Morning. The rental firm that leases machines to small fabrication shops wants one open fibre laser cutter that does both sheet and tube, and they'd take 120 a year. Sheet is 3000 x 1500, up to 600 kg. Tube is 20 to 170 mm, in 6 m bars of up to 100 kg. They'd like to use the whole bar and throw away no more than a 300 mm stub. Rapid moves over sheet at 80 m/min, sheet parts within 0.2 mm, 3 kW of laser.

These machines get a hard life. They change shops every year or two, so it has to go through a 3.6 m door, weigh under 5.5 t and stand on floors that aren't flat. At the shop it gets a bay of 4.5 x 8.5 m with aisles round it. The shop puts laser screens round the bay, so we don't supply a cabin. Operators are often new: somebody will run an axis into its end at full speed, and that must not break anything. If power or air fails, neither the head nor a tube may drop. There'll be sparks, slag and dust everywhere.

The source, chiller, fan and control cabinet stand apart and aren't yours. Supply is three-phase 380 V. The fan moves 3,000 m³/h and connects at the back through two 200 mm spiral ducts to EN 1506. Without those outside units the machine should cost us no more than €45,000 to build. Tell me what you'd give up to get there.

## Design

**One gantry over two beds**

A 600 kg sheet of this size is steel about 17 mm thick, so the table must take plate. The tube asks for a second bed as long as a bar. Placed in line, a 4.7 m table and a 6.7 m tube bed come to 11.4 m, and the bay is 8.5 m. They must lie side by side.

The tube bed could have its own portal and head. That buys a second head, lift and set of drives, and the €45,000 won't stand it. I let one gantry overhang the left side of the table instead. The nozzle travels 2,430 mm across: the whole sheet, then on to 60 mm past the tube axis. The shop can't cut sheet and tube at once, and I accept that.

One welded bed for both would be stiffer, but even without the console arm the machine is 3.49 m wide, and a 3.6 m door leaves it 55 mm a side. So the tube bed is a complete unit on its own feet, held by three bolted ties. With it and the console arm off, table and gantry measure 3.19 m.

**Where the tube is cut**

Cutting in front of the front chuck would waste least. But the chuck housing is 988 mm high and the beam's underside is at 815 mm. The beam would have to rise by more than 170 mm, and the head would hang that much lower to reach the sheet. I cut between the chucks, 93 mm behind the front chuck's guard. The front jaws carry rollers, so the tube slides through them while the rear chuck feeds it.

This has a price. The rear carriage can't pass under the beam, so its chuck face stops 551 mm from the nozzle and that tail is lost. At the other end of its 4.2 m travel the chuck is 4,751 mm from the nozzle, so the first 1.25 m of a 6 m bar is out of reach until the bar is turned round. A bed longer by 1.25 m would cure this, but with the console swung forward the machine would be 8.65 m long. The bed must grow by that all the same, with a fourth pair of folding arms, so that none carries more than 1.5 m of tube, and the console set 0.2 m further back: 8.45 m.

Both chucks are driven, so a long thin tube isn't twisted. Each has a 1.3 kW servo, a 5:1 gearbox and a 24 to 96 tooth spur pair: 8.3 N·m x 20 x 0.93, about 155 N·m of rated torque, and a top speed of 150 rpm. Three pairs of folding arms hold the stock after a parting cut. 1.5 m of the heaviest tube weighs 245 N and presses each roller with 173 N; on a 271 mm lever that is 47 N·m, against 70 N·m from the worm gear motor.

**A beam that is light enough**

At 80 m/min over 3 m, a 32 mm ball screw would whip near 400 rpm, and with a 20 mm lead it would need 4,000. Racks don't care about length. Each side of the gantry gets a module 2 rack, a 30-tooth pinion, a 7:1 gearbox and an 850 W servo: 2 x 5.4 N·m x 7 x 0.95 / 30 mm = 2,400 N. I estimate 260 kg moving. Through the gearing the two rotors act like another 100 kg, ½ x 1.7 kg x (32.5 x 7 / 30)² each, so rated torque gives 6.7 m/s².

The beam is a 6063 extrusion with three chambers, 86 kg; the same section in steel would be 250 kg. A thin welded steel box could match the weight, but every beam would need welding, stress relief and added rail pads. At 120 beams a year, 360 m of profile, I'd rather pay for a die. The rail lands are then ground. With the 59 kg carriage over the tube, the beam sags F·a²(a + L)/3EI = 580 x 630² x 2,570 / (3 x 69,000 x 3.1 x 10⁷), about 0.1 mm. The capacitive height sensor follows that.

The lift is a 16 x 10 ball screw, short enough here, with a 400 W servo and a power-off brake.

**Beds that stay straight**

A mineral casting damps well, but a block the size of the table, 4.7 x 2.26 x 0.4 m, is 10 t. Even half hollow it uses up the 5.5 t. I weld hollow sections: 400 x 200 x 12 for the table's sides, 350 x 250 x 10 for the tube bed's spine. The 400 mm depth makes room for the fume ducts, and stiffness comes with it: 2.2 kN midway between feet 1.5 m apart bends a side by about 3 µm, and where the gantry runs 0.6 m past the last foot it stays under 10 µm. Each bed is stress relieved, then all its rail and rack seats are ground in one holding and drilled. This is what the 0.2 mm rests on. Sixteen M20 feet take up the floor.

The motor plates have slots, so each pinion is pushed into its rack on the machine, and a drive lifts out whole for repair.

**Crashes, slag and fumes**

Past a limit switch the gantry has 56 mm to brake; at peak force it needs about 44 mm. If the drive fails, two buffers share about 320 J (½ x 360 x 1.33²). With the carriage at the sheet's left edge some 200 J lands on the left one. A buffer 80 mm wide takes only 160 J, so these are 112 mm wide and take 224 J. The rails are long enough to keep the blocks on. The rear carriage with a full bar and its motor's rotor brings 174 J to one such buffer. The carriage brings 60 J. A single 30 mm buffer takes 55 J, and the bellows leave no height for a much thicker one, so two of 26 mm stand side by side at each end and take 82 J. Bellows cover the long rails and racks.

Over the whole table the fan would draw only 0.18 m/s. Closed cross members divide the table into four zones, three of 750 mm and the first of 805 mm, and dampers open only the one under the nozzle: 0.83 m³/s over 0.75 x 1.54 m is at most 0.72 m/s, and 0.67 m/s in the first. At the even pitch the first wall would stand 40 mm behind the sheet's front edge, and fumes and slag from there would miss zone and drawer. So that cross member is turned round and its wall stands 15 mm ahead of the sheet. Each zone has a scrap drawer; a longer ridge, at 52°, sheds from the front wall into the first. The 51 slats are 3 mm laser-cut steel and lift out singly, since they get cut up.

Covers are 2 mm sheet, laser cut, folded and powder coated; 120 a year doesn't pay for press tools. Saddle, cheeks, column and slide are milled 6061 plate. The head, chucks, guides, racks, gearboxes, servos and chains are bought.

**Leads, assembly and access**

Four cable chains serve gantry, carriage, lift and rear carriage. The lift's chain bends at 100 mm, so the laser source must come with a slim 8 mm fibre cable rated for that. The fibre runs unbroken through two split glands at the rear; other leads and hoses plug into a box on each bed.

The table is built first, then gantry and carriage. The tube unit is finished beside it, pushed up and bolted from above, at two of the three ties through holes in its gutter. The head is reached through the hood's front door, the carriage's terminal board through a hatch at the back.

**Against the brief**

- Sheet 3000 x 1500, 600 kg: met; 3,050 mm of travel along, and the full 1,540 mm of the slats across. On the combs, 62 x 4 mm under their slots, the plate puts 20 of 235 MPa.
- Tube 20 to 170 mm, 100 kg: met for straight bars, missed for bowed ones of the largest size: a 170 mm tube passes only 3 mm under the gantry's end wall, so a bowed bar will touch. The tube axis must drop; how far depends on the bow to allow. Above 80 mm the rear chuck grips from inside, so solid bar of that size can't be held.
- Whole bar, 300 mm stub: missed. The tail is 551 mm, and the first 1.25 m needs the bar turned round. A 300 mm stub needs a slimmer chuck that reaches under the beam, on a bed 0.25 m longer still, and 8.7 m won't fit the bay; would the rental firm accept 551 mm?
- 80 m/min: not shown. The gantry motors must turn at 2,970 rpm, and 850 W at 5.4 N·m means 1,500 rated; their torque curve must be checked.
- 0.2 mm: to be tested.
- 3 kW: met by the head's rating. 380 V: not shown; the motors' order data must name it.
- Bay: met by the machine, 3.95 m wide and 7.4 m long at the console's worst swing, or 8.45 m with the longer bed. That one leaves 5 cm for the plugs behind its tail, which must still be checked. But a 6 m bar of the largest tube can't be tilted in under the beam; it has to be pushed in through the front chuck, and that takes almost 6 m of clear floor in front. Do the shops have that?
- Door: met at 3.19 m, in two units.
- Mass: about 4.3 t by estimate, to be weighed.
- Uneven floor: met by the feet, each with 20 mm up and 30 mm down, save the tube bed's rear left one: a rib above it leaves 5 mm down.
- Full-speed crash: missed at the lift and over the tube. The lift has no buffer, just a steel end stop at the foot of its screw. It needs a buffer at both ends, and room for them; the energy of head and rotor, and the travel that the buffers take, must be worked out. On the other long axes the buffers are large enough for a dead drive: the gantry's left one gets some 200 J and the rear carriage's 174 J, against 224 J, and the carriage brings 60 J against 82 J. The stops' screws must be checked for the buffers' peak force. While the drives still brake, these axes stop 4 to 12 mm short of their buffers on paper; a delay of 3 to 9 ms uses that up, so it must be tested. Over the tube, the hood strikes the front chuck's guard 39 mm ahead of the gantry's station; an interlock must hold the gantry there.
- Power or air failure: met for head and stock by the lift's brake, check valves in the chucks and self-locking worms on the arms. Missed for long cut lengths, which only the front jaws hold: 3 m of the heaviest tube tips with 580 N·m, against 1,500 N x 35 mm = 53 N·m. A support must stand in front, on the clear floor asked for above.
- Sparks, slag and dust: missed by the bellows and by the spark brush over the tube. Both are PA6, which melts at 220 °C; they need spark-proof cloth and heat-proof bristles.
- Fan and ducts: connected at the table, where the 0.67 m/s must still be tested on fumes; missed at the tube station. That has no extraction, only a slag box. It needs a branch from the left duct, with its own damper and the air flow worked out.
- €45,000: not costed; it must be before release. I'd give up cutting sheet and tube at once. The single gantry and head, the extruded beam, the tool-free sheet work and one pinion for all four rack drives keep the cost down.

**Open points**

None of these changes is in the model below yet.

- Holding up its release: the lift's buffers, the gantry's interlock, the support for cut lengths, the bellows and spark brush, the tube station's extraction and the tube axis.
- The longer bed does too, but waits for the answer on the stub.

design.py (build123d, millimetres) builds the pieces and their assembly, and ends with product, the parts list, where each made piece names the folder of its shop programs. Its other words: bodies: what moves as one, the first standing still; joins: how the copies of a body hold; joints: a tree, each at 0 in the pose drawn; stops: copies that meet at the end of a range; couples: gears, screws, belts and cables; cables: drawn only; order: each copy with the way it comes from, and how far; show: about six seconds of the product at work; slings: cloth or cord fast to two bodies; carries: the load of its use; yearly: how many are made in a year; spec: the ratings, loads, sizes and flows of such a product; drives: what moves each axis; tools: tool points with their payload. Part 1 of 7:

FILE: design.py
"""Open fibre laser cutter for 3000 x 1500 sheet and for tube of 20 to 170 mm."""

import copy
import math
from functools import cache

from build123d import *


# ---------------------------------------------------------------- sizes
# Sheet table: x from its middle, y from its front, z from the floor
TABLE_X = 1170
TABLE_L = 4700
SKIN, GROUND = 2, 0.5  # sheet, and what is ground off a seat
SKIN_LOW, SKIN_SEAM, SKIN_TOP, PLINTH_Z = 208, 583, 710, 140
CORNER_W, PLINTH_END = 40, 1075
PANEL_X, PANEL_LOW, PANEL_TOP, PANEL_DEEP = 965, 267, 652, 45
VENT_Y, VENT_Z, VENT_SLOTS, VENT_PITCH = 46, 486, 23, 10
BED_IN, BED_OUT, BED_LOW, BED_TOP, BED_WALL = 930, 1130, 210, 610, 12
CROSS_LOW, CROSS_TOP, CROSS_W, CROSS_T = BED_LOW + SKIN, 550, 100, 8
ZONE = 750
STATIONS = [600 + ZONE * k for k in range(5)]
CROSS_YS = [445, *STATIONS[1:]]  # middles of the cross members' flanges; the first is turned round, and its wall ends at 495, ahead of the sheet
ZONES = [y + ZONE / 2 for y in STATIONS[:-1]]
LEG_X, LEG_W, LEG_WALL, LEG_YS = 1020, 100, 8, STATIONS[::2]
SOLE_Z, SOLE_T, TONGUE = 110, 20, 280
RUNNER_W, RUNNER_H, RUNNER_T, RUNNER_Y, RUNNER_X = 50, 70, 6, 290, 1070
DUCT_X, DUCT_Z, DUCT_BORE, DUCT_D, DUCT_HOLE = 790, 400, 200, 202, 210  # EN 1506 duct 200
DAMPER_L, DAMPER_H, DAMPER_FACE, DAMPER_PIVOT, DAMPER_END, DAMPER_LEAD = 300, 100, -145, -116, 195, (665, 300)
RIDGE_X, SHIELD_W, SHIELD_T, SHIELD_SLOPE, FLOOR_W = 680, 110, 4, 30, 230
FRAME_X, FRAME_W, FRAME_H, FRAME_WALL, FRAME_Y = 780, 50, 120, 4, (430, 3680)
COMB_XS, COMB_T, COMB_TOP = (-570, -190, 190, 570), 4, 650
SLAT_T, SLAT_LOW, SLAT_TOP, SLAT_X, TOOTH_PITCH, TOOTH_H = 3, 615, 690, 770, 35, 28
LEDGE_W, LEDGE_T, DECK_X, DRAWER_L, DRAWER_H = 50, 5, 969, 1970, 50
SLAT_YS = [510 + 60 * k for k in range(51)]
SKIN_L = TABLE_L / 4
SKIN_YS = [SKIN_L * (k + 0.5) + y for k in range(4) for y in (-400, 400)]
CARRIER_W, CARRIER_T, TRAY_X = 36, 10, 1300
TRAY_BRACKET_T, TRAY_BRACKET_YS = 10, [130, *[y - 67 for y in STATIONS], 4100, TABLE_L - 60]

# Guides, racks and gears
GUIDES = {  # size: rail width and height, block width, length and height, its screws across and along, their size, counterbore depth
    30: (28, 26, 60, 98, 45, 40, 40, 8, 12),
    25: (23, 22, 48, 84, 40, 35, 35, 6, 9),
    20: (20, 17.5, 44, 78, 30, 32, 36, 5, 8.5),
    15: (15, 15, 34, 62, 28, 26, 26, 4, 5.3),
}
RAIL_PITCH = {30: 160, 25: 120, 20: 120, 15: 60}  # the long rails have every second hole of the catalogue
RACK_MODULE, RACK_H, RACK_BACK, RACK_SCREW_PITCH = 2, 24, 22, 250
PINION_TEETH, PINION_FACE, PINION_HUB, PINION_SEAT, SET_SCREW_Z, BACKLASH = 30, 22, 46, 36, 7, 0.12
PINION_R, RACK_PITCH = RACK_MODULE * PINION_TEETH / 2, math.pi * RACK_MODULE
GEAR_MODULE, GEAR_TEETH, CHUCK_PINION_TEETH, GEAR_FACE, GEAR_HUB_L = 3, 96, 24, 30, 35
GEAR_CENTRES = GEAR_MODULE * (GEAR_TEETH + CHUCK_PINION_TEETH) / 2
GEARBOX_W, GEARBOX_L, GEARBOX_PILOT, GEARBOX_PCD, SHAFT_D, SHAFT_L, KEY_W, KEYWAY_TO = 90, 115, 80, 100, 22, 62, 6, 13.8
BLOCK_SCREWS = {30: (20, 1.6, 30), 25: (25 - GROUND, 3, 35), 20: (20, 0, 25), 15: (46, 0, 50)}  # plate, washer, length: the blocks' threads are 10, 8, 6 and 5 deep
MOTOR_PLATES = {130: (100, 184, 78), 80: (90, 140, 56)}  # servo flange: the plate's width and length, its slots from the middle
MOTOR_PLATE_T, MESH_PLAY, WASHER_T = 8, 3, 1.6
RACK_PINION_L = PINION_SEAT + MOTOR_PLATE_T
FLANGES = {130: (145, 8, 110, 22, 50), 80: (90, 5, 70, 19, 35), 60: (70, 4, 50, 14, 30)}  # servo flange: screw circle and size, pilot, shaft and its length

# Ends of travel. A switch trips 4 past the range; the overrun is the braking distance at peak force, and only then the buffer is met.
Y_OVERRUN, X_OVERRUN, T_OVERRUN = (60, 60), (15, 45), (45, 45)  # over the tube bed the carriage runs at 0.5 m/s
SWITCH_INSET, BUFFER_L, SQUEEZE = 5, 40, 30
STOP_W, STOP_L, STOP_H, PAD_W, PAD_Z, PAD_PLATE_T, STRIKER, Y_STOP_X, T_STOP_X = 80, 60, 40, 112, (28, 53), 6, (116, 24, 15), 1037, 103
X_STOP_W, X_STOP_L, X_STOP_Y, BUFFER_Z, BUFFER_D, X_STRIKER, X_STRIKER_W, X_STRIKER_H = 25, 50, 150, 17, 26, (43, 93), 54, 40
X_TRIP = X_STRIKER[1] + 4  # from the carriage's middle at the end of its range to its limit switch

# Bellows: the depth of their folds; a fold opens to 1.7 depths and shuts to 1.5 mm
Y_FOLD, X_FOLD, T_FOLD, FOLD_OPENS, FOLD_SHUTS, PLEAT_PITCH = 15, 30, 12, 1.7, 1.5, 40

# Gantry: y from its front face
GANTRY_Y, GANTRY_RANGE, TUBE_STATION = 1340, (-690, 2360), -600
Y_SEAT_X, Y_SEAT_Z, Y_RAIL_X, Y_PINION, Y_BLOCKS = (970, 1090), BED_TOP + 30 - GROUND, 1040, (940, 455), (100, 490)
FOOT_X, FOOT_Y, FOOT_LOW = (855, 1085), (-20, 575), Y_SEAT_Z + GUIDES[30][4]
FOOT_TOP = FOOT_LOW + 20
FOOT_GUARD_LOW, FOOT_GUARD_X, FOOT_GUARD_STEP = 628, 964, 380
Y_BELLOWS_X, Y_BELLOWS_W, Y_BELLOWS_END = 1015, 220, 60
RISER_T, RISER_PITCH, RISER_INSET = 40, 90, 16
BEAM_X, BEAM_MID, BEAM_W, BEAM_TOE, BEAM_LOW, BEAM_DECK, BEAM_LAND, TOE_T = (-1872, 1105), 142, 220, 280, 815, 950, 965, 15
END_X, END_L, END_TOP_L, END_CAP, END_W, END_LOW, END_TOP, SKIRT_TOP = (-1880, 1120), 365, 295, 62, 284, 755, 1042, 857
X_RAIL_YS, X_PINION_Y, X_BLOCK_X, X_BELLOWS_ENDS = (70, 214), 145, 68, (BEAM_X[0] - SKIN, BEAM_X[1] + SKIN)
X_TRAY_X, X_TRAY_Y, X_TRAY_Z, X_TRAY_ARMS = (-1440, 1130), (285, 375), 943, (-1350, -700, 100, 650)
END_ROOFS, TUBE_ZONE_X = (72, 150), -1150

# Carriage and lift: x from the nozzle, y from the gantry's front face
CARRIAGE_X, CARRIAGE_RANGE, LIFT_RANGE, FOCUS_RANGE = -195, (-1465, 965), (-110, 90), (-10, 10)
SADDLE_X, SADDLE_Y, SADDLE_LOW, SADDLE_TOP, CHEEK_T, CHEEK_TOP = 108, (26, 258), 995, 1015, 12, 1245
COLUMN_FACE, COLUMN_BACK, COLUMN_SHOULDER, COLUMN_TOP = -28, -8, 1200, 1225
RELIEF_X, RELIEF_Z = 82, 1186  # room for the lift's chain arm, down to the ball screw's end stop
LIFT_Z, Z_RAIL_X, Z_BLOCK_Z, Z_RAIL_L, SCREW_Y, SCREW_LEAD, SUPPORT_Z, Z_MOTOR_Z = 1022, 70, 40, 368, -55, 10, 1165, 1280
SLIDE_X, SLIDE_BACK, SLIDE_FACE, SLIDE_H, NUT_W, NUT_H, NUT_D = 95, -90, -102, 176, 52, 40, 28
NOZZLE_Y, NOZZLE_Z = -178, 790  # the lift takes it 10 below the slats' tips
Z_RAIL_Z = LIFT_Z + sum(LIFT_RANGE) / 2
HOOD_X, HOOD_FRONT, HOOD_SEAM, HOOD_BACK, HOOD_LOW, HOOD_STEP, HOOD_TOP = 110, -232, -201, 260, 822, 1048, 1445
SLEEVE_X, SLEEVE_Y, SLEEVE_TOP = 75, (-29, 150), 1550
GAS_PANEL_Y, GAS_PANEL_Z, GAS_PANEL_T, GAUGE_Y, KNOB_Y, GAUGE_ZS = (-156, 244), (1072, 1375), 5, -106, -42, (1254, 1318)
INLET_AT, INLET_D, DESK_LEAD_Z, DESK_LEAD_D = (TABLE_L - 200, 625), 22, -34, 16
LEAD_WINDOW, WINDOW_W, WINDOW_H, Z_ARM_BAND, Z_SWITCH_Z, GLAND_Z = (190, 1182), 90, 44, (1313, 1336), 168, 85
BOARD_L, BOARD_W, BOARD_T, BOARD_R, BOARD_INSET, BOARD_Z, STANDOFF = 100, 80, 1.6, 2, 5, 1105, 8
HATCH_W, HATCH_Z, VALVES_AT, OIL_AT = 150, (1050, 1163), (140, 1100), (1040, 320)
TERMINAL_XS = {"cabinet": 23, "head": -5, "valves": -23, "limits": -35}

# Tube bed: x from the tube axis, y from the table's front
TUBE_X, TUBE_Z, FEED_RANGE = -1600, 725, (-1410, 2790)  # the open rear jaws stay behind the gantry at its tube station, also on the squeezed buffer
SPINE_W, SPINE_LOW, SPINE_TOP, SPINE_WALL = 350, 130, 380, 10
SPINE_YS = (237, 3515, 6790)  # two lengths, butt welded: the saw takes 6 m
BEARER_YS, BEARER_X, BEARER_W, TUBE_FOOT_X = [335 + 1590 * k for k in range(5)], 295, 160, 258
T_SKIN_X, T_SKIN_LOW, T_SKIN_TOP, T_SKIN_YS, T_SKIN_TAIL = 395, 212, 467, (227, 2250, 5295, 6800), 150
BAND_LOW, KNEE_Y, APRON_X, APRON_Y, APRON_END, APRON_LOW = 308, 415, 387, 235, 450, 73
GUTTER_X, GUTTER_Y, GUTTER_L = (147, 368), 760, 2975
RIB_YS, RIB_T, RIB_HOLE, RIB_HOLE_D = (480, 770, 1330, 2200, 2300, 3750, 5245, 5345, 6700), 10, (225, 262), 60
SHELF_X, SHELF_LOW, SHELF_TOP, SHELF_YS = (-585, -388), 110, 185, (245, 2250, 5295, 6950)
TRUNK_IN, LID_LOW, LID_TOP = -464, 218, 243
TRUNK_YS = (245, 1025, 1800)  # two lengths
T_SEAT_X, T_SEAT_Y, T_SEAT_Z, T_RAIL_X, T_BLOCKS, T_PINION = (55, 145), (1090, 6290), SPINE_TOP + 25 - GROUND, 120, (80, 605), (-36, 500)
T_BELLOWS_W, T_BELLOWS_Z, T_BELLOWS_ENDS, T_BELLOWS_JOINT, TAB_TOP = 370, (410, 472), (510, 6710), 1597, 494

# Steadies and the slag box under the tube cut
STEADY_RIBS, STEADY_R, STEADY_LEAN, STEADY_L, STEADY_ARM_Z, STEADY_SHAFT, ROLLER_D = (770, 2300, 3750), 452, 45, 440, (16, 28), (25, 18), 40
WORM_HALF, WORM_LOW, WORM_W, WORM_Z, WORM_CENTRES, WORM_MOTOR_END = 60, -84, 84, -82, 50, 170
SLAG_SHELF_T, SLAG_SHELF_Z, SLAG_SHELF_END, SLAG_BOX_X, SLAG_BOX_Y, SLAG_BOX_TOP = 4, 480, 735, (-120, 52), (478, 728), 600

# Chucks
HOUSING_X, FRONT_Y, FRONT_TOP, FRONT_BACK, NOTCH_X, NOTCH_TOP = 335, 265, 988, 467, 182, 502
RING_Y, RING_T, RING_D, RING_BORE, RING_FLAT, RING_ARC = 207, 5, 475, 176, 497, 326
RING_POST_R, RING_POST_D, RING_POST_WALL = 225, 10, 1.5
UPRIGHT_T, UPRIGHT_X, GUSSET_X, GUSSET_T, FRONT_UPRIGHT, REAR_UPRIGHT = 20, 265, 246, 12, 360, 230  # the uprights' rear faces
BASE_T, PILOT_T, PILOT_PLAY, PEDESTAL_SEAT, DOWEL_D, DOWEL_L, DOWELS = 25, 5, 0.15, SPINE_TOP - GROUND, 8, 32, ((-90, 275), (90, 435))
PEDESTAL_TOP = PEDESTAL_SEAT + BASE_T - GROUND
FRONT_BEARING, REAR_BEARING = (210, 292, 380, 40, 247, 345, 10), (90, 142, 210, 25, 112, 187, 8)  # bore, split, outside, width, screw circles and size
FRONT_HUB_D, REAR_HUB_D, GEAR_BORE, REAR_GEAR_BORE, SPIGOT_L, SPIGOT_PLAY, LEAD_IN = 270, 134, 180, 90, 5, 0.05, 1.5
DRIVE_ANGLE, POST_L, POST_D, DRIVE_PLATE_T, HOME_R, HOME_ANGLE, HOME_L, SENSOR_NUT_T = -45, 65, 24, 20, 103, -20, 48, 4
REAR_Y, REAR_L, REAR_SEAT, REAR_TOP, REAR_TURN = 2660, 675, T_SEAT_Z + GUIDES[25][4], 867, 7.5
REAR_LOW, REAR_DECK = REAR_SEAT - GROUND, REAR_SEAT + BASE_T - GROUND
REAR_HOOD_X, REAR_HOOD_TOP, REAR_HOOD_NOSE = 360, 900, (130, 235)
REAR_FACE, REAR_CHUCK_D, QUILL_Y, QUILL_D, QUILL_BORE, QUILL_FLANGE_D, QUILL_FLANGE_T = -137, 175, -10, 130, 80, 170, 15
FRONT_JAW_RANGE, REAR_JAW_RANGE = (0, 78), (-26, 4)

# Cable chains: bend radius, width, height, links in the bend. Each is long enough for its axis to squeeze both buffers.
CHAIN_WALL = 1.5
Y_CHAIN, X_CHAIN, Z_CHAIN, T_CHAIN = (200, 110, 40, 9), (110, 80, 35, 6), (100, 100, 38, 5), (175, 110, 60, 6)
Y_CHAIN_X, Y_CHAIN_BEND, Y_CHAIN_ENDS = 1238, 1150, (2440, 1570)
X_CHAIN_Y, X_CHAIN_BEND, X_CHAIN_ENDS = 330, -595, (-30, 180)
Z_CHAIN_Y, Z_CHAIN_BEND, Z_CHAIN_ENDS = 139, 1741, (1380, 1408)
T_CHAIN_X, T_CHAIN_BEND, T_CHAIN_ENDS = -515, 4190, (1810, 2715)

# Console: x and y from the arm's pivot
PIVOT, SWING, KNUCKLE_D, KNUCKLE_BORE, KNUCKLE_Z, STOP_PIN_R = (1275, 35), 45, 60, 16.2, (339, 439), 21
STOP_PIN_D, STOP_PIN_L, STOP_PIN_DEEP, DESK_T, DESK_PLATE_T = 10, 40, 30, 3, 6
ARM_L, ARM_W, ARM_T, ARM_TOP, POST_X, COLUMN_D, COLUMN_WALL = 270, 72, 8, 450, 170, 50, 4
COLLAR_D, COLLAR_WALL, COLLAR_LOW = 60.3, 5, 872
DESK_AT, DESK_TILT, DESK_W, DESK_L, DESK_H, PAN_H, DESK_CORNER_D = (66, 1079), 20, 410, 267, 55, 22, 16
SCREEN_TILT, SCREEN_H, SCREEN_DEEP, SHELF_Z, SHELF_FRONT = 24, 278, 95, 994, -330

# ---------------------------------------------------------------- features
CUT = Mode.SUBTRACT
WAYS = {"+X": (1, 0, 0), "-X": (-1, 0, 0), "+Y": (0, 1, 0), "-Y": (0, -1, 0), "+Z": (0, 0, 1), "-Z": (0, 0, -1)}
METRIC = {3: (0.5, 3.4, 5.5), 4: (0.7, 4.5, 7), 5: (0.8, 5.5, 8.5), 6: (1, 6.6, 10), 8: (1.25, 9, 13), 10: (1.5, 11, 16), 16: (2, 17, 24)}  # pitch, clearance hole, head
CLINCH = {4: (5.4, 7.9), 5: (6.4, 8.7)}  # self-clinching nuts: hole and collar
BOTH = (1, -1)


def about(middle, width):
    return middle - width / 2, middle + width / 2


def both(half):
    return -half, half


def polar(r, angle):
    return r * math.cos(math.radians(angle)), r * math.sin(math.radians(angle))


def ring_of(d, count, first=45):
    return [polar(d / 2, first + 360 * k / count) for k in range(count)]


def row(length, pitch, margin=20):
    count = int((length - 2 * margin) // pitch)
    return [pitch * (k - count / 2) for k in range(count + 1)]


def pull(sketch, axis, span, mode=Mode.ADD):
    """Extrudes a sketch along an axis. Its coordinates are (y, z) along X, (x, z) along Y and (x, y) along Z."""
    low, high = sorted(span)
    plane = {"X": Plane.YZ.offset(low), "Y": Plane.XZ.offset(-low), "Z": Plane.XY.offset(low)}[axis]
    extrude(plane * sketch, amount=high - low, dir=WAYS["+" + axis], mode=mode)


def outline(points):
    """A polygon; a third number rounds that corner."""
    with BuildSketch() as sketch:
        Polygon(*[p[:2] for p in points], align=None)
        for radius in sorted({p[2] for p in points if len(p) > 2}):
            fillet([v for v in sketch.vertices() if any(p[2:] == (radius,) and math.dist(p[:2], (v.X, v.Y)) < 1e-4 for p in points)], radius)
    return sketch.sketch


def prism(axis, span, points, mode=Mode.ADD):
    pull(outline(points), axis, span, mode)


def slab(x, y, z, mode=Mode.ADD):
    with Locations((sum(x) / 2, sum(y) / 2, sum(z) / 2)):
        Box(abs(x[1] - x[0]), abs(y[1] - y[0]), abs(z[1] - z[0]), mode=mode)


def skim(faces):
    """Ground faces: the way that each looks, and the x, y and z of the skin that comes off."""
    for _, *spans in faces:
        slab(*spans, CUT)


def rounds(axis, span, d, centres=((0, 0),), mode=Mode.ADD):
    with BuildSketch() as sketch:
        with Locations(*centres):
            Circle(d / 2)
    pull(sketch.sketch, axis, span, mode)


def pads(axis, span, width, height, radius, centres=((0, 0),), mode=Mode.ADD):
    with BuildSketch() as sketch:
        with Locations(*centres):
            RectangleRounded(width, height, radius) if radius else Rectangle(width, height)
    pull(sketch.sketch, axis, span, mode)


def hollow_section(axis, span, width, height, wall, centre=(0, 0)):
    with BuildSketch() as sketch:
        with Locations(centre):
            RectangleRounded(width, height, 2 * wall)
            RectangleRounded(width - 2 * wall, height - 2 * wall, wall, mode=CUT)
    pull(sketch.sketch, axis, span)


def turned(points, mode=Mode.ADD):
    """Revolves (radius, z) about Z."""
    revolve(Plane.XZ * outline(points), Axis.Z, mode=mode)


def fold(axis, span, path, t=SKIN, radius=None):
    """Folded sheet that lies on the left of the path, with bend radii."""
    radius = radius or (t if t < 6 else 1.5 * t)
    ways = [(Vector(b) - Vector(a)).normalized() for a, b in zip(path, path[1:])]
    near, far = [], []
    for point, before, after in zip(path, ways[:1] + ways, ways + ways[-1:]):
        across = Vector(point) + Vector(-before.Y - after.Y, before.X + after.X) * (t / (1 + before.dot(after)))
        turn = before.cross(after).Z
        radii = ((), ()) if abs(turn) < 1e-9 else ((radius + t,), (radius,)) if turn > 0 else ((radius,), (radius + t,))
        near.append((*point, *radii[0]))
        far.append((across.X, across.Y, *radii[1]))
    prism(axis, span, near + far[::-1])


def gear_outline(module, teeth):
    """Involute teeth of 20 degrees, one of them on +x."""
    pitch = module * teeth / 2
    base, root, tip = pitch * math.cos(math.radians(20)), pitch - 1.25 * module, pitch + module
    involute = lambda r: math.sqrt(max((r / base) ** 2 - 1, 0)) - math.acos(min(base / r, 1))
    half = lambda r: math.degrees((math.pi * module / 2 - BACKLASH) / (2 * pitch) + involute(pitch) - involute(r))
    start = max(base, root)
    with BuildLine(mode=Mode.PRIVATE) as tooth:
        for side in BOTH:
            ThreePointArc(*[polar(r, side * half(r)) for r in (start, pitch, tip)])
            if root < base:
                Line(polar(root, side * half(base)), polar(base, side * half(base)))
        ThreePointArc(polar(tip, -half(tip)), (tip, 0), polar(tip, half(tip)))
        Line(polar(root, half(start)), polar(root, 360 / teeth - half(start)))
    return Face(Wire([edge.rotate(Axis.Z, 360 * k / teeth) for k in range(teeth) for edge in tooth.edges()]))


def folds_for(open_length, depth):
    return math.ceil(open_length / FOLD_OPENS / depth)


def pleats(axis, span, middle, width, z, depth, folds=None):
    """Concertina cloth over a top and two sides, with a frame of 2 mm at each end."""
    (start, end), (low, top) = sorted(span), z
    shape = lambda out, inner: [(middle + side * (width / 2 - inset), height) for side, inset, height in (
        (-1, out, low), (-1, out, top - out), (1, out, top - out), (1, out, low), (1, inner, low), (1, inner, top - inner), (-1, inner, top - inner), (-1, inner, low))]
    for frame in ((start, start + SKIN), (end - SKIN, end)):
        prism(axis, frame, shape(0, depth))
    count = 2 * (folds or round((end - start) / PLEAT_PITCH))
    crest, trough = outline(shape(0, 1)), outline(shape(depth - 1, depth))
    along = [start + SKIN + (end - start - 2 * SKIN) * k / count for k in range(count + 1)]
    loft([(Plane.YZ.offset(at) if axis == "X" else Plane.XZ.offset(-at)) * (trough if k % 2 else crest) for k, at in enumerate(along)], ruled=True, clean=False)


class Screws:
    """Like screws: where their heads bear, the way they point, and the thickness that they clamp."""

    def __init__(self, d, length, grip, way, seats, head="ISO4762"):
        self.d, self.length, self.grip, self.size = d, length, grip, (head, d, length)
        self.spots = [Location(Plane(seat, z_dir=-Vector(WAYS[way]))) for seat in seats]

    def __iter__(self):
        return iter(self.spots)

    def at(self, *places):
        moved = copy.copy(self)
        moved.spots = [place * spot for place in places for spot in self.spots]
        return moved

    def seen_from(self, place):
        return self.at(place.inverse())

    def __add__(self, other):
        joined = copy.copy(self)
        joined.spots = self.spots + other.spots
        return joined

    def bore(self, start, *steps):
        """Holes from a depth under the heads; each step is a diameter and the depth that it runs to."""
        depths = [start] + [end for _, end in steps]
        edge = [(d / 2, 0, -depth) for k, (d, _) in enumerate(steps) for depth in depths[k:k + 2]]
        drill = Solid.revolve(Face(Wire.make_polygon([(0, 0, -start), *edge, (0, 0, -depths[-1])])), 360, Axis.Z)
        with Locations(*self.spots):
            add(drill, mode=CUT)

    def clear(self):
        self.bore(0, (METRIC[self.d][1], self.grip))

    def counterbore(self, depth):
        self.bore(-depth, (METRIC[self.d][2] + 1, 0), (METRIC[self.d][1], self.grip))

    def tap(self, through=None):
        """Tapped through a wall, or blind with the core hole running on."""
        pitch = METRIC[self.d][0]
        end = self.grip + through if through else self.length + math.ceil(1.5 * pitch)
        core = [] if through else [(round(self.d - pitch + 0.01, 1), end + math.ceil(2 * pitch))]
        self.bore(self.grip, (self.d, end), *core)

    def clinch(self, t=SKIN):
        """Holes for self-clinching nuts."""
        self.bore(self.grip, (CLINCH[self.d][0], self.grip + t))

    def socket(self, spare=2):
        """The tapped holes of a bought unit."""
        self.bore(self.grip, (self.d, self.length + spare))

    def threads(self, spare=2):
        ends = [[tuple((spot * Pos(0, 0, -depth)).position) for depth in (self.grip, self.length + spare)] for spot in self.spots]
        return [thread(self.d, METRIC[self.d][0], *pair, male=False) for pair in ends]


def buttons(length, grip, way, seats, d=5):
    return Screws(d, length, grip, way, seats, "ISO7380")


def thread(d, pitch, start, end, male=True):
    return {"male": male, "d": d, "pitch": pitch, "from": list(start), "to": list(end)}


def facing(origin, x_dir, z_dir):
    return Location(Plane(origin, x_dir=WAYS[x_dir], z_dir=WAYS[z_dir]))


# ---------------------------------------------------------------- datums of the links and their units
HERE, ROUND = Location(), Rot(0, 0, 180)
TABLE_ENDS = [HERE, Pos(0, TABLE_L, 0) * ROUND]
GANTRY = Pos(0, GANTRY_Y, 0)
CARRIAGE = Pos(CARRIAGE_X, GANTRY_Y, 0)
HEAD = Pos(0, NOZZLE_Y, NOZZLE_Z)
TUBE = Pos(TUBE_X, 0, 0)
REAR = Pos(TUBE_X, REAR_Y, 0)
CONSOLE = Pos(*PIVOT, 0)
DESK, SCREEN = Pos(POST_X, *DESK_AT) * Rot(DESK_TILT, 0, 0), Pos(POST_X, *DESK_AT) * Rot(-SCREEN_TILT, 0, 0)
BOARD = facing((0, HOOD_BACK + SKIN - STANDOFF, BOARD_Z), "+X", "-Y")

# A chuck's datum lies on the tube axis in the rear face of its upright: z runs to the rear, y down.
FRONT_AXLE, REAR_AXLE = facing((0, FRONT_UPRIGHT, TUBE_Z), "+X", "+Y"), facing((0, REAR_UPRIGHT, TUBE_Z), "+X", "+Y")
AXLES = [TUBE * FRONT_AXLE, REAR * REAR_AXLE]
SPINDLE = AXLES[1] * Rot(0, 0, -REAR_TURN)
CHUCK_DRIVE = Pos(*polar(GEAR_CENTRES, -DRIVE_ANGLE), POST_L + DRIVE_PLATE_T)
HOME = polar(HOME_R, -HOME_ANGLE)
GEAR_BACK = GEAR_HUB_L - UPRIGHT_T + GEAR_FACE
POSTS, UNION_ARM = [(212, 80), (80, 212), (212, 212)], (45, 108)

# A drive's datum is the gearbox flange: z runs to the motor, the rack lies on +x.
Y_DRIVES = [Pos(side * Y_PINION[0], GANTRY_Y + Y_PINION[1], FOOT_TOP + MOTOR_PLATE_T) * Rot(0, 0, 90 - 90 * side) for side in BOTH]
X_DRIVE = Pos(0, X_PINION_Y, SADDLE_TOP + MOTOR_PLATE_T) * Rot(0, 0, -90)
T_DRIVE = Pos(*T_PINION, REAR_DECK + MOTOR_PLATE_T) * ROUND
Z_MOTOR = Pos(0, SCREW_Y, Z_MOTOR_Z) * Rot(0, 0, 90)
DRIVES = {"Gantry": Y_DRIVES, "Carriage": [CARRIAGE * X_DRIVE], "Feed": [REAR * T_DRIVE], "Chuck": [axle * CHUCK_DRIVE for axle in AXLES]}
RATINGS = {"Gantry": (130, 140, 7), "Carriage": (80, 125, 7), "Feed": (130, 140, 10), "Chuck": (130, 165, 5)}  # servo flange and length, gearbox ratio
LIFT_MOTOR, LIFT_SCREW = (60, 150), CARRIAGE * Pos(0, SCREW_Y, SUPPORT_Z)
MOTORS = {name: [drive * Pos(0, 0, GEARBOX_L) for drive in drives] for name, drives in DRIVES.items()}
OUTPUTS = {name: [drive * Rot(0, 0, 180 / CHUCK_PINION_TEETH * (name == "Chuck")) for drive in drives] for name, drives in DRIVES.items()}
PINION_SEATS = [output * Pos(0, 0, PINION_SEAT - SHAFT_L) for outputs in OUTPUTS.values() for output in outputs]

# A steady's datum is its arm's pivot: x runs along the bed, z up and outward. Two arms make a vee of rollers under the tube.
STEADY_AXLES = [Pos(0, RIB_T / 2 + WORM_HALF, TUBE_Z) * Rot(0, side * STEADY_LEAN, 0) * Pos(side * STEADY_R, 0, 0) * Rot(0, 0, 90) for side in BOTH]
WORM_SEATS = [axle * Pos(0, 0, WORM_Z) * Rot(turn, 0, 0) for axle, turn in zip(STEADY_AXLES, (0, 180))]
STEADIES, WORMS = ([TUBE * Pos(0, y, 0) * at for y in STEADY_RIBS for at in pair] for pair in (STEADY_AXLES, WORM_SEATS))
ROLLERS = [steady * Pos(STEADY_L, 0, 0) for steady in STEADIES]


def steady_angle(tube):
    """From the folded arm to its roller on a tube of this diameter."""
    return round(math.degrees(math.asin((STEADY_R - (tube + ROLLER_D) / 2) / STEADY_L)), 1)


def rail_span(size, blocks, travel):
    return blocks[0] + travel[0] - GUIDES[size][3] / 2, blocks[1] + travel[1] + GUIDES[size][3] / 2


def with_overrun(span, overrun):
    """Middle and length of what still carries with both buffers squeezed."""
    start, end = span[0] - overrun[0] - SQUEEZE, span[1] + overrun[1] + SQUEEZE
    return (start + end) / 2, end - start


def rack_teeth(travel, overrun):
    """Half their number."""
    return math.ceil((with_overrun(travel, overrun)[1] + 40) / 2 / RACK_PITCH)


def rack_place(drive, seat, travel, overrun, way):
    return drive * Pos(PINION_R, way * round(with_overrun(travel, overrun)[0] / RACK_PITCH) * RACK_PITCH, seat - drive.position.Z)


def end_stops(datum, faces, travel, overrun, buffer):
    """Both stops of an axis that runs along the datum's y and strikes with these faces."""
    return [datum * Pos(0, face + end + way * (more + buffer), 0) * turn for face, end, more, way, turn in zip(faces, travel, overrun, (-1, 1), (ROUND, HERE))]


Y_SPAN = rail_span(30, Y_BLOCKS, GANTRY_RANGE)
X_SPAN = rail_span(20, both(X_BLOCK_X), CARRIAGE_RANGE)
T_SPAN = rail_span(25, T_BLOCKS, FEED_RANGE)
(Y_RAIL_MID, Y_RAIL_L), (X_RAIL_MID, X_RAIL_L), (T_RAIL_MID, T_RAIL_L) = map(with_overrun, (Y_SPAN, X_SPAN, T_SPAN), (Y_OVERRUN, X_OVERRUN, T_OVERRUN))
Y_RAILS = [Pos(side * Y_RAIL_X, GANTRY_Y + Y_RAIL_MID, Y_SEAT_Z) for side in BOTH]
X_RAILS = [Pos(CARRIAGE_X + X_RAIL_MID, y, BEAM_LAND) * Rot(0, 0, 90) for y in X_RAIL_YS]
T_RAILS = [Pos(side * T_RAIL_X, REAR_Y + T_RAIL_MID, T_SEAT_Z) for side in BOTH]
Z_RAILS = [facing((side * Z_RAIL_X, COLUMN_FACE, Z_RAIL_Z), "+X", "-Y") for side in BOTH]
Z_SLIDES = [rail * Pos(0, LIFT_Z - Z_RAIL_Z, 0) for rail in Z_RAILS]
Y_GUIDES = [Pos(Y_RAIL_X, y, Y_SEAT_Z) for y in Y_BLOCKS]
X_GUIDES = [Pos(x, y, BEAM_LAND) * Rot(0, 0, 90) for y in X_RAIL_YS for x in both(X_BLOCK_X)]
T_GUIDES = [Pos(side * T_RAIL_X, y, T_SEAT_Z) for side in BOTH for y in T_BLOCKS]
Z_GUIDES = [slide * Pos(0, z, 0) for slide in Z_SLIDES for z in both(Z_BLOCK_Z)]
Y_TEETH, X_TEETH, T_TEETH = map(rack_teeth, (GANTRY_RANGE, CARRIAGE_RANGE, FEED_RANGE), (Y_OVERRUN, X_OVERRUN, T_OVERRUN))
Y_RACKS = [rack_place(drive, Y_SEAT_Z, GANTRY_RANGE, Y_OVERRUN, side) for drive, side in zip(Y_DRIVES, BOTH)]
X_RACK = rack_place(Pos(CARRIAGE_X, 0, 0) * X_DRIVE, BEAM_DECK, CARRIAGE_RANGE, X_OVERRUN, 1)
T_RACK = rack_place(Pos(0, REAR_Y, 0) * T_DRIVE, T_SEAT_Z, FEED_RANGE, T_OVERRUN, -1)
Y_STOPS = [end_stops(Pos(side * Y_STOP_X, GANTRY_Y, Y_SEAT_Z), FOOT_Y, GANTRY_RANGE, Y_OVERRUN, BUFFER_L + PAD_PLATE_T) for side in BOTH]
X_STOPS = end_stops(Pos(CARRIAGE_X, X_STOP_Y, BEAM_DECK) * Rot(0, 0, -90), both(X_STRIKER[1]), CARRIAGE_RANGE, X_OVERRUN, BUFFER_L)
T_STOPS = end_stops(Pos(T_STOP_X, REAR_Y, T_SEAT_Z), (0, REAR_L), FEED_RANGE, T_OVERRUN, BUFFER_L + PAD_PLATE_T)
Y_STRIKERS = [Pos(side * Y_STOP_X, y, FOOT_LOW) * turn for side in BOTH for y, turn in zip(FOOT_Y, (HERE, ROUND))]
T_STRIKERS = [Pos(T_STOP_X, y, REAR_SEAT) * turn for y, turn in ((SKIN, HERE), (REAR_L - SKIN, ROUND))]
STRIKERS = [GANTRY * at for at in Y_STRIKERS] + [REAR * at for at in T_STRIKERS]
# Between its limit switches each long axis has a third: the gantry's tube station, the carriage's tube zone, the feed's parking place.
Y_SWITCHES = [Pos(Y_RAIL_X + 41, GANTRY_Y + y, Y_SEAT_Z) for y in (Y_SPAN[0] + SWITCH_INSET, TUBE_STATION + Y_BLOCKS[0], Y_SPAN[1] - SWITCH_INSET)]
X_SWITCHES = [Pos(CARRIAGE_X + x, X_RAIL_YS[1] - 26, BEAM_DECK) * Rot(0, 0, 90) for x in (CARRIAGE_RANGE[0] - X_TRIP, TUBE_ZONE_X - CARRIAGE_X, CARRIAGE_RANGE[1] + X_TRIP)]
T_SWITCHES = [Pos(T_RAIL_X - 35, REAR_Y + y, T_SEAT_Z) for y in (T_SPAN[0] + SWITCH_INSET, FEED_RANGE[1] + T_BLOCKS[1] - 20, T_SPAN[1] - SWITCH_INSET)]
Z_SWITCHES = [Z_RAILS[1] * Pos(-28, z, 0) for z in both(Z_SWITCH_Z)]
Y_BLOCKS_AT = [GANTRY * Pos(x, 0, 0) * guide for x in (0, -2 * Y_RAIL_X) for guide in Y_GUIDES]
BED_STOPS = Y_STOPS[0] + Y_STOPS[1] + [TUBE * stop for stop in T_STOPS]
BED_SWITCHES = Y_SWITCHES + [TUBE * switch for switch in T_SWITCHES]
OTHER_SIDE = Pos(-sum(FOOT_X), 0, 0)
FOOT_PLATES = [HERE, Pos(0, 0, FOOT_LOW + FOOT_TOP) * Rot(0, 180, 0)]
RISERS = [Pos(side * sum(FOOT_X) / 2, BEAM_MID, FOOT_TOP) * Rot(0, 0, turn) * Pos(0, -BEAM_TOE / 2, 0) for side in BOTH for turn in (0, 180)]
SOLES = [Pos(side * LEG_X, y, SOLE_Z) for side in BOTH for y in LEG_YS]
FEET = [Pos(side * LEG_X, y, 0) for side in BOTH for y in LEG_YS] + [TUBE * Pos(side * TUBE_FOOT_X, y, 0) for side in BOTH for y in BEARER_YS]
FRAME_ENDS = [Pos(0, FRAME_Y[0] + FRAME_W / 2, 0), Pos(0, FRAME_Y[1] - FRAME_W / 2, 0) * ROUND]
DECK_ENDS = FRAME_Y[0], TABLE_L - FRAME_Y[1]
PANEL_RAILS = [Pos(0, 0, (PANEL_LOW + PANEL_TOP) / 2) * Rot(0, turn, 0) * Pos(0, 0, (PANEL_LOW - PANEL_TOP) / 2) for turn in (0, 180)]
TIES = [Pos(0, y, 0) for y in LEG_YS]
DUCTS = [Pos(side * DUCT_X, TABLE_L, DUCT_Z) * Rot(0, 90 - 90 * side, 0) for side in BOTH]
DAMPERS = [duct * Pos(0, y - TABLE_L, 0) for y in ZONES for duct in DUCTS]
BOXES = [Pos(Y_CHAIN_X, TABLE_L - 95, SKIN_LOW), facing((0, SPINE_YS[2] + SKIN, 290), "+Z", "+Y")]
BOXES_AT = [BOXES[0], TUBE * BOXES[1]]
RIBS = [TUBE * Pos(0, y, 0) for y in RIB_YS]
GAUGES, KNOBS = ([CARRIAGE * facing((-HOOD_X - GAS_PANEL_T, y, z), "+Y", "-X") for z in GAUGE_ZS] for y in (GAUGE_Y, KNOB_Y))
PUMP = facing((-300, TABLE_L, 420), "-X", "+Y")
PAN_Z = DESK_AT[1] - (DESK_H + PAN_H - SKIN + DESK_AT[0] * math.sin(math.radians(DESK_TILT))) / math.cos(math.radians(DESK_TILT))
REAR_CHUCK = SPINDLE * Pos(0, 0, REAR_FACE - REAR_UPRIGHT)
TAIL_BUTTON = facing((-250, SPINE_YS[2] + SKIN, 420), "+X", "+Y")
GEARBOX_AT, SENSOR = (CHUCK_DRIVE.position.X, TUBE_Z - CHUCK_DRIVE.position.Y), (HOME[0], TUBE_Z - HOME[1])
STOP_BUTTONS = [CONSOLE * DESK * facing((DESK_W / 2, -170, -26), "+Y", "+X"), TUBE * facing((HOUSING_X - 17, 420, 900), "+Y", "+X"), TUBE * TAIL_BUTTON]

# A chain's datum is the centre of its bend: its runs lie along +x, the fixed one below.
Y_CHAIN_AT = facing((Y_CHAIN_X, Y_CHAIN_BEND, SKIN_LOW + Y_CHAIN[0] + Y_CHAIN[2] / 2), "+Y", "+Z")
X_CHAIN_AT = facing((X_CHAIN_BEND, X_CHAIN_Y, X_TRAY_Z + SKIN + X_CHAIN[0] + X_CHAIN[2] / 2), "+X", "+Z")
Z_CHAIN_AT = facing((0, Z_CHAIN_Y, Z_CHAIN_BEND), "-Z", "-Y")
T_CHAIN_AT = facing((T_CHAIN_X, T_CHAIN_BEND, SHELF_TOP + T_CHAIN[0] + T_CHAIN[2] / 2), "-Y", "+Z")
Y_RUNS, X_RUNS, Z_RUNS, T_RUNS = (tuple(abs(end - bend) for end in ends) for ends, bend in (
    (Y_CHAIN_ENDS, Y_CHAIN_BEND), (X_CHAIN_ENDS, X_CHAIN_BEND), (Z_CHAIN_ENDS, Z_CHAIN_BEND), (T_CHAIN_ENDS, T_CHAIN_BEND)))
Y_CHAIN_TOP, X_CHAIN_TOP, T_CHAIN_TOP = (at.position.Z + size[0] + size[2] / 2 for at, size in ((Y_CHAIN_AT, Y_CHAIN), (X_CHAIN_AT, X_CHAIN), (T_CHAIN_AT, T_CHAIN)))


# ---------------------------------------------------------------- screws, each set in the datum of its link or unit
def rail_screws(size, length):
    height, d, sunk = GUIDES[size][1], *GUIDES[size][7:]
    return Screws(d, 25 if size > 20 else 20, height - sunk, "-Z", [(0, y, height - sunk) for y in row(length, RAIL_PITCH[size])])


def block_screws(size):
    height, across, along, d = GUIDES[size][4:8]
    grip, length = sum(BLOCK_SCREWS[size][:2]), BLOCK_SCREWS[size][2]
    return Screws(d, length, grip, "-Z", [(x, y, height + grip) for x in both(across / 2) for y in both(along / 2)])


def rack_screws(teeth):
    return Screws(6, 25, 16, "-Z", [(12, y, 16) for y in row(2 * teeth * RACK_PITCH, RACK_SCREW_PITCH)])


def gearbox_screws(plate=DRIVE_PLATE_T):
    return Screws(6, 30 if plate == DRIVE_PLATE_T else 16, plate, "+Z", [(x, y, -plate) for x, y in ring_of(GEARBOX_PCD, 4)])


def mesh_screws(axis):
    """From above through the slots of a motor plate."""
    return Screws(8, 25, MOTOR_PLATE_T + WASHER_T, "-Z", [(x, y, WASHER_T) for x in both(28) for y in both(MOTOR_PLATES[RATINGS[axis][0]][2])])


def motor_screws(flange):
    pcd, d = FLANGES[flange][:2]
    return Screws(d, 25 if flange == 130 else 20, 10, "-Z", [(x, y, 10) for x, y in ring_of(pcd, 4)])


def chain_screws(size, runs, end):
    """From outside into the fixed end link (0), or through the moving one (1)."""
    radius, width, height, _ = size
    side, grip = (-1, SKIN) if end == 0 else (1, 3)
    return buttons(8 + 6 * end, grip + 6 * end, "-Z" if end else "+Z", [(runs[end] - 22, y, side * (radius + height / 2 + grip)) for y in both(width / 2 - 12)])


def nuts_on(screws):
    return [spot * Pos(0, 0, -screws.grip) * Rot(180, 0, 0) for spot in screws]


def bearing_screws(size):
    width, pcd, d = size[3], size[5], size[6]
    return Screws(d, width + 5, width - d - 2, "+Z", [(x, y, d + 2 - width - UPRIGHT_T) for x, y in ring_of(pcd, 8, 22.5)])


def gear_screws(size):
    width, pcd, d = size[3], size[4], size[6]
    grip = GEAR_FACE + GEAR_HUB_L + width
    return Screws(d, grip + 15 + 5 * (d < 10), grip, "-Z", [(x, y, GEAR_BACK) for x, y in ring_of(pcd, 8, 22.5)])


PINION_SCREW = Screws(5, 8, 0, "-X", [(SHAFT_D / 2 + 2.5 + 8, 0, -SET_SCREW_Z)], "ISO4026")
MESH_SCREWS = mesh_screws("Gantry").at(*DRIVES["Gantry"]) + mesh_screws("Carriage").at(*DRIVES["Carriage"]) + mesh_screws("Feed").at(*DRIVES["Feed"])
STOP_SCREWS = Screws(10, 55, STOP_H, "-Z", [(x, 25, STOP_H) for x in both(20)])
PAD_SCREWS = Screws(6, 16, PAD_PLATE_T, "+Y", [(x, -PAD_PLATE_T, 14) for x in both(28)])
STRIKER_SCREWS = Screws(8, 30, STRIKER[2], "+Z", [(x, STRIKER[1] / 2, -STRIKER[2]) for x in both(37)])
X_STOP_SCREWS = Screws(6, 35, X_STOP_W, "-Z", [(0, y, X_STOP_W) for y in (23, 41)])
X_STRIKER_SCREWS = Screws(6, 35, SADDLE_TOP - SADDLE_LOW, "-Z", [(X_STRIKER[1] - 10, y, SADDLE_TOP) for y in both(10)])
X_STRIKERS = [Pos(0, X_STOP_Y, 0) * turn for turn in (HERE, ROUND)]
SWITCH_SCREWS = Screws(3, 25, 18, "-Z", [(0, y, 18) for y in both(10)])
BUFFER_STUD = Screws(6, 10, 0, "+Y", [(x, 0, BUFFER_Z) for x in both(BUFFER_D / 2 + 0.5)])
BOX_SCREWS = buttons(10, 4, "-Z", [(x, y, 4) for x in both(40) for y in both(80)])
PUMP_SCREWS = Screws(6, 16, 6, "-Z", [(x, 70, 4) for x in both(55)])
TRAY_ARM_SCREWS = Screws(6, 12, 4, "-Y", [(0, BEAM_MID + BEAM_W / 2 + 4, z) for z in (885, 915)])

RIDGE_SCREWS = buttons(12, 3, "-Z", [(x, 0, CROSS_TOP + 3) for x in both(440)], 6)
FRAME_SCREWS = Screws(8, 12, FRAME_WALL, "-Z", [(x, 0, CROSS_TOP + FRAME_WALL) for x in both(FRAME_X + FRAME_W / 2)])
DECK_SCREWS = buttons(12, SKIN, "-Z", [(x, y, BED_TOP + SKIN) for x in both(DECK_X - 7) for y in (100, 380)])
LIP_SCREWS = [buttons(10, SKIN, "+Y", [(x, inner - SKIN, BED_TOP + 25) for x in both(500)]) for inner in DECK_ENDS]
DUCT_SCREWS = buttons(16, 5, "-Y", [(x, 3, z) for x, z in ring_of(240, 4)], 6)
DAMPER_SCREWS = buttons(12, 5, "+X", [(-DUCT_D / 2 - 5, y, 0) for y in both(DAMPER_END + 17)])
DUCT_NUTS = DAMPER_SCREWS.at(*DAMPERS[::2]).seen_from(DUCTS[0])
SURROUND_SCREWS = buttons(10, SKIN, "+Y", [(x, 0, z) for x in both(500) for z in (320, 500)])
PANEL_LOW_SCREWS = buttons(16, CROSS_T + SKIN, "-Y", [(x, CROSS_T + SKIN, PANEL_LOW + 17) for x in row(1280, 620)])
PANEL_TOP_SCREWS = buttons(8, SKIN, "-Y", [(x, SKIN, PANEL_TOP - 17) for x in row(1280, 620)])
PLINTH_SCREWS = buttons(12, SKIN, "+Z", [(x, 25, SKIN_LOW) for x in both(1000)])
SKIN_LOW_SCREWS = buttons(12, 2 * SKIN, "+Z", [(1096, y, SKIN_LOW - SKIN) for y in SKIN_YS])
SKIN_TOP_SCREWS = buttons(12, 2 * SKIN, "-Z", [(BED_OUT + 11, y, SKIN_SEAM + SKIN) for y in SKIN_YS])
EARTH_SCREW = buttons(12, SKIN + 1, "-Z", [(0, 0, 1)])
EARTHS = [facing((400, TABLE_L, 290), "+X", "+Y"), facing((TUBE_X, SPINE_YS[2] + SKIN, SPINE_TOP - SPINE_WALL / 2), "+X", "+Y")]
BRACKET_SCREWS = Screws(10, 60, 50, "-X", [(TABLE_X + 10, PIVOT[1], z) for z in (324, 454)])
Y_ANCHOR_SCREWS = buttons(10, SKIN, "-Z", [(Y_BELLOWS_X + x, y, Y_SEAT_Z + SKIN) for x in both(30) for y in (Y_BELLOWS_END - 12, TABLE_L - Y_BELLOWS_END + 12)])

Y_BELLOWS_SCREWS = buttons(12, SKIN, "-Z", [(Y_BELLOWS_X + x, y, FOOT_TOP + SKIN) for x in both(35) for y in (FOOT_Y[0] + 10, FOOT_Y[1] - 10)])
RISER_SCREWS = Screws(10, 140, BEAM_LOW + TOE_T - FOOT_TOP, "-Z", [(x, RISER_INSET, BEAM_LOW + TOE_T - FOOT_TOP) for x in (-RISER_PITCH, 0, RISER_PITCH)])
MOTOR_COVER_SCREWS = buttons(10, SKIN, "-X", [(FOOT_X[1] + SKIN, y, FOOT_LOW + 10) for y in (405, 490)]) + buttons(10, SKIN, "+X", [(FOOT_X[0] - SKIN, y, FOOT_LOW + 10) for y in (405, 490)])
FOOT_GUARD_SCREWS = buttons(10, SKIN, "+X", [(FOOT_X[0] - SKIN, y, FOOT_LOW + 10) for y in (100, 330)])
OIL_SCREWS, OIL_BLOCKS = Screws(4, 30, 20, "-Z", [(0, y, 20) for y in both(20)]), [Pos(side * OIL_AT[0], OIL_AT[1], FOOT_TOP) for side in BOTH]
Y_ARM_SCREWS = Screws(6, 16, 3, "-Z", [(1045, y, FOOT_TOP + 3) for y in (175, 215)])
END_SCREW_XS = [(END_X[0] + 90, END_X[0] + END_L - 30), (END_X[1] - 100, END_X[1] - END_L + 30)]
END_SCREWS = [[buttons(10, SKIN, way, [(x, y, BEAM_LOW + TOE_T / 2) for x in xs]) for way, y in (("+Y", 0), ("-Y", END_W))] for xs in END_SCREW_XS]
SKIRT_SCREWS = buttons(10, SKIN, "+Y", [(x - 380, 0, BEAM_LOW + TOE_T / 2) for x in row(2200, 540)])
BRUSH_SCREWS = buttons(10, SKIN, "+Z", [(TUBE_X + x, 20, BEAM_LOW - SKIN) for x in both(70)])
TRAY_ARMS = [Pos(x, 0, 0) for x in X_TRAY_ARMS]
X_ANCHOR_SCREWS = [buttons(12, SKIN, way, [(x, BEAM_MID + y, BEAM_DECK - 6) for y in both(18)]) for way, x in zip(("+X", "-X"), X_BELLOWS_ENDS)]

CHEEK_SCREWS = Screws(6, 35, 20, "+Z", [(0, BEAM_MID + y, SADDLE_LOW) for y in (-28, 0, 28)])
COLUMN_SCREWS = Screws(6, 35, 20, "+Y", [(0, COLUMN_FACE, z) for z in (1070, 1110, 1150)])
CHEEKS = [Pos(side * (SADDLE_X - CHEEK_T / 2), 0, 0) for side in BOTH]
X_BELLOWS_SCREWS = [buttons(10, SKIN, way, [(x, y, SADDLE_TOP + 10) for y in X_RAIL_YS]) for way, x in (("-X", HOOD_X), ("+X", -HOOD_X))]
HOOD_SPOTS, ARM_SPOTS = [(60, 1095), (230, 1095)], [(160, 1227), (230, 1227)]
GAS_PANEL_SCREWS = buttons(16, GAS_PANEL_T + SKIN, "+X", [(-HOOD_X - GAS_PANEL_T, y, z) for y, z in HOOD_SPOTS + ARM_SPOTS])
HOOD_SCREWS = buttons(12, SKIN, "-X", [(HOOD_X, y, z) for y, z in HOOD_SPOTS])
X_ARM_SCREWS = buttons(16, SKIN + 3, "-X", [(HOOD_X + 3, y, z) for y, z in ARM_SPOTS])
DOOR_SCREWS = buttons(8, SKIN, "-Z", [(x, HOOD_SEAM + 16, HOOD_TOP + SKIN) for x in both(80)], 4) + buttons(8, SKIN, "+Z", [(x, HOOD_SEAM + 20, HOOD_LOW - SKIN) for x in both(92)], 4)
BOARD_HOLES = [(x, y) for x in both(BOARD_L / 2 - BOARD_INSET) for y in both(BOARD_W / 2 - BOARD_INSET)]
BOARD_SCREWS = Screws(3, 6, BOARD_T, "-Z", [(x, y, BOARD_T) for x, y in BOARD_HOLES])
HATCH_SCREWS = buttons(8, SKIN, "-Y", [(x, HOOD_BACK + SKIN, BOARD_Z + z) for x in both(HATCH_W / 2 - 9) for z in both(40)], 4)
VALVE_HOLES = [(VALVES_AT[0] + y, VALVES_AT[1] + z) for y in both(45) for z in both(35)]
VALVE_SCREWS = Screws(3, 12, 4, "+X", [(SADDLE_X - CHEEK_T - 4, *hole) for hole in VALVE_HOLES])
SUPPORT_SCREWS = Screws(6, 25, 12, "+Y", [(x, COLUMN_FACE - 12, SUPPORT_Z + z) for x in both(40) for z in (12, 47)])
NUT_SCREWS = Screws(5, 20, 10, "-Z", [(x, SCREW_Y + y, LIFT_Z + NUT_H / 2 + 10) for x, y in ring_of(38, 4)])
NUT_BLOCK_SCREWS = Screws(5, 16, 6.5, "+Y", [(x, SLIDE_BACK - 6.5, LIFT_Z + z) for x in both(19) for z in both(12)])
HEAD_SCREWS = Screws(6, 20, 10, "+Y", [(x, SLIDE_FACE - 10, LIFT_Z + z) for x in both(44) for z in both(50)])
Z_ARM_SCREWS = Screws(4, 12, 3, "-X", [(SLIDE_X + 3, (SLIDE_BACK + SLIDE_FACE) / 2, LIFT_Z + z) for z in (10, 80)])

TIE_SCREWS = Screws(10, 20, 8, "-X", [(SPINE_W / 2 + 8, y, 205) for y in both(35)])
TONGUE_SCREWS = Screws(10, 25, 8, "-Z", [(40 - TONGUE - LEG_X - TUBE_X, y, SPINE_LOW + 8) for y in both(35)])
PEDESTAL_SCREWS = Screws(10, 35, BASE_T - GROUND, "-Z", [(x, y, PEDESTAL_TOP) for x in both(130) for y in (275, 435)])
WORM_SCREWS = Screws(8, 25, RIB_T, "+X", [(-WORM_HALF - RIB_T, y, z) for y in (0, -64) for z in both(25)])
STEADY_SCREW = Screws(8, 20, 3.5, "-Z", [(0, 0, STEADY_ARM_Z[1] + 3)])
RIB_SCREW = buttons(10, SKIN, "-Z", [(T_SKIN_X - 15, 0, T_SKIN_TOP)])
SHELF_SCREW = buttons(10, SKIN, "-Z", [(-438, 0, SHELF_TOP)])
TRUNK_SCREWS = buttons(8, SKIN, "-Z", [((SHELF_X[0] + TRUNK_IN) / 2, y, SHELF_TOP + SKIN) for y in (340, 950, 1100, 1700)])
LID_SCREWS = buttons(8, SKIN, "-X", [(TRUNK_IN, y, LID_LOW + 8) for y in (400, 900, 1150, 1650)], 4)
APRON_SCREWS = buttons(12, SKIN, "+Y", [(x, APRON_Y, SPINE_TOP + 12.5) for x in both(250)], 6)
BAND_SCREWS = buttons(8, SKIN, "-Z", [(x, 251, T_SKIN_TOP) for x in both(300)])
STRIP_SCREWS = buttons(8, SKIN, "-Z", [(x, 247, T_SKIN_TOP + SKIN) for x in both(165)])
TAIL_SCREWS = buttons(12, SKIN, "-Y", [(x, SPINE_YS[2] + SKIN, z) for x in both((SPINE_W - SPINE_WALL) / 2) for z in (170, 340)])
T_ANCHOR_SCREWS = [buttons(12, SKIN, "-Z", [(x, y, SPINE_TOP + SKIN) for x in both(35)]) for y in (T_BELLOWS_ENDS[0] - 12, T_BELLOWS_ENDS[1] + 12)]


def from_both_sides(x, spots, length=10):
    return buttons(length, SKIN, "-X", [(x, *spot) for spot in spots]) + buttons(length, SKIN, "+X", [(-x, *spot) for spot in spots])


SHELL_SCREWS = from_both_sides(HOUSING_X, [(y, SPINE_TOP + 12.5) for y in (300, 440)])
GUARD_SCREWS = buttons(10, SKIN, "-Y", [(x, FRONT_BACK + SKIN, SPINE_TOP + 12.5) for x in both(270)])
SLOT_COVER_SCREWS = buttons(8, SKIN, "-Y", [(GEARBOX_AT[0] + x, FRONT_BACK + 2 * SKIN, SLAG_SHELF_Z + 24) for x in both(58)])
SLAG_SHELF_SCREWS = Screws(6, 16, SLAG_SHELF_T + SKIN, "-Y", [(x, FRONT_BACK + SKIN + SLAG_SHELF_T, SPINE_TOP + 14) for x in both(215)])
RING_POSTS = [(x, TUBE_Z + z) for x, z in ring_of(2 * RING_POST_R, 4)]
RING_SCREWS = Screws(5, 60, FRONT_Y + SKIN - RING_Y - RING_T, "-Y", [(x, FRONT_Y + SKIN, z) for x, z in RING_POSTS])
POST_SCREWS = Screws(10, 100, POST_L + DRIVE_PLATE_T, "-Z", [(x, y, POST_L + DRIVE_PLATE_T) for x, y in POSTS])
INLET_SCREWS = Screws(8, 40, UPRIGHT_T + PILOT_T, "-Z", [(x, 0, 0) for x in both(208)])
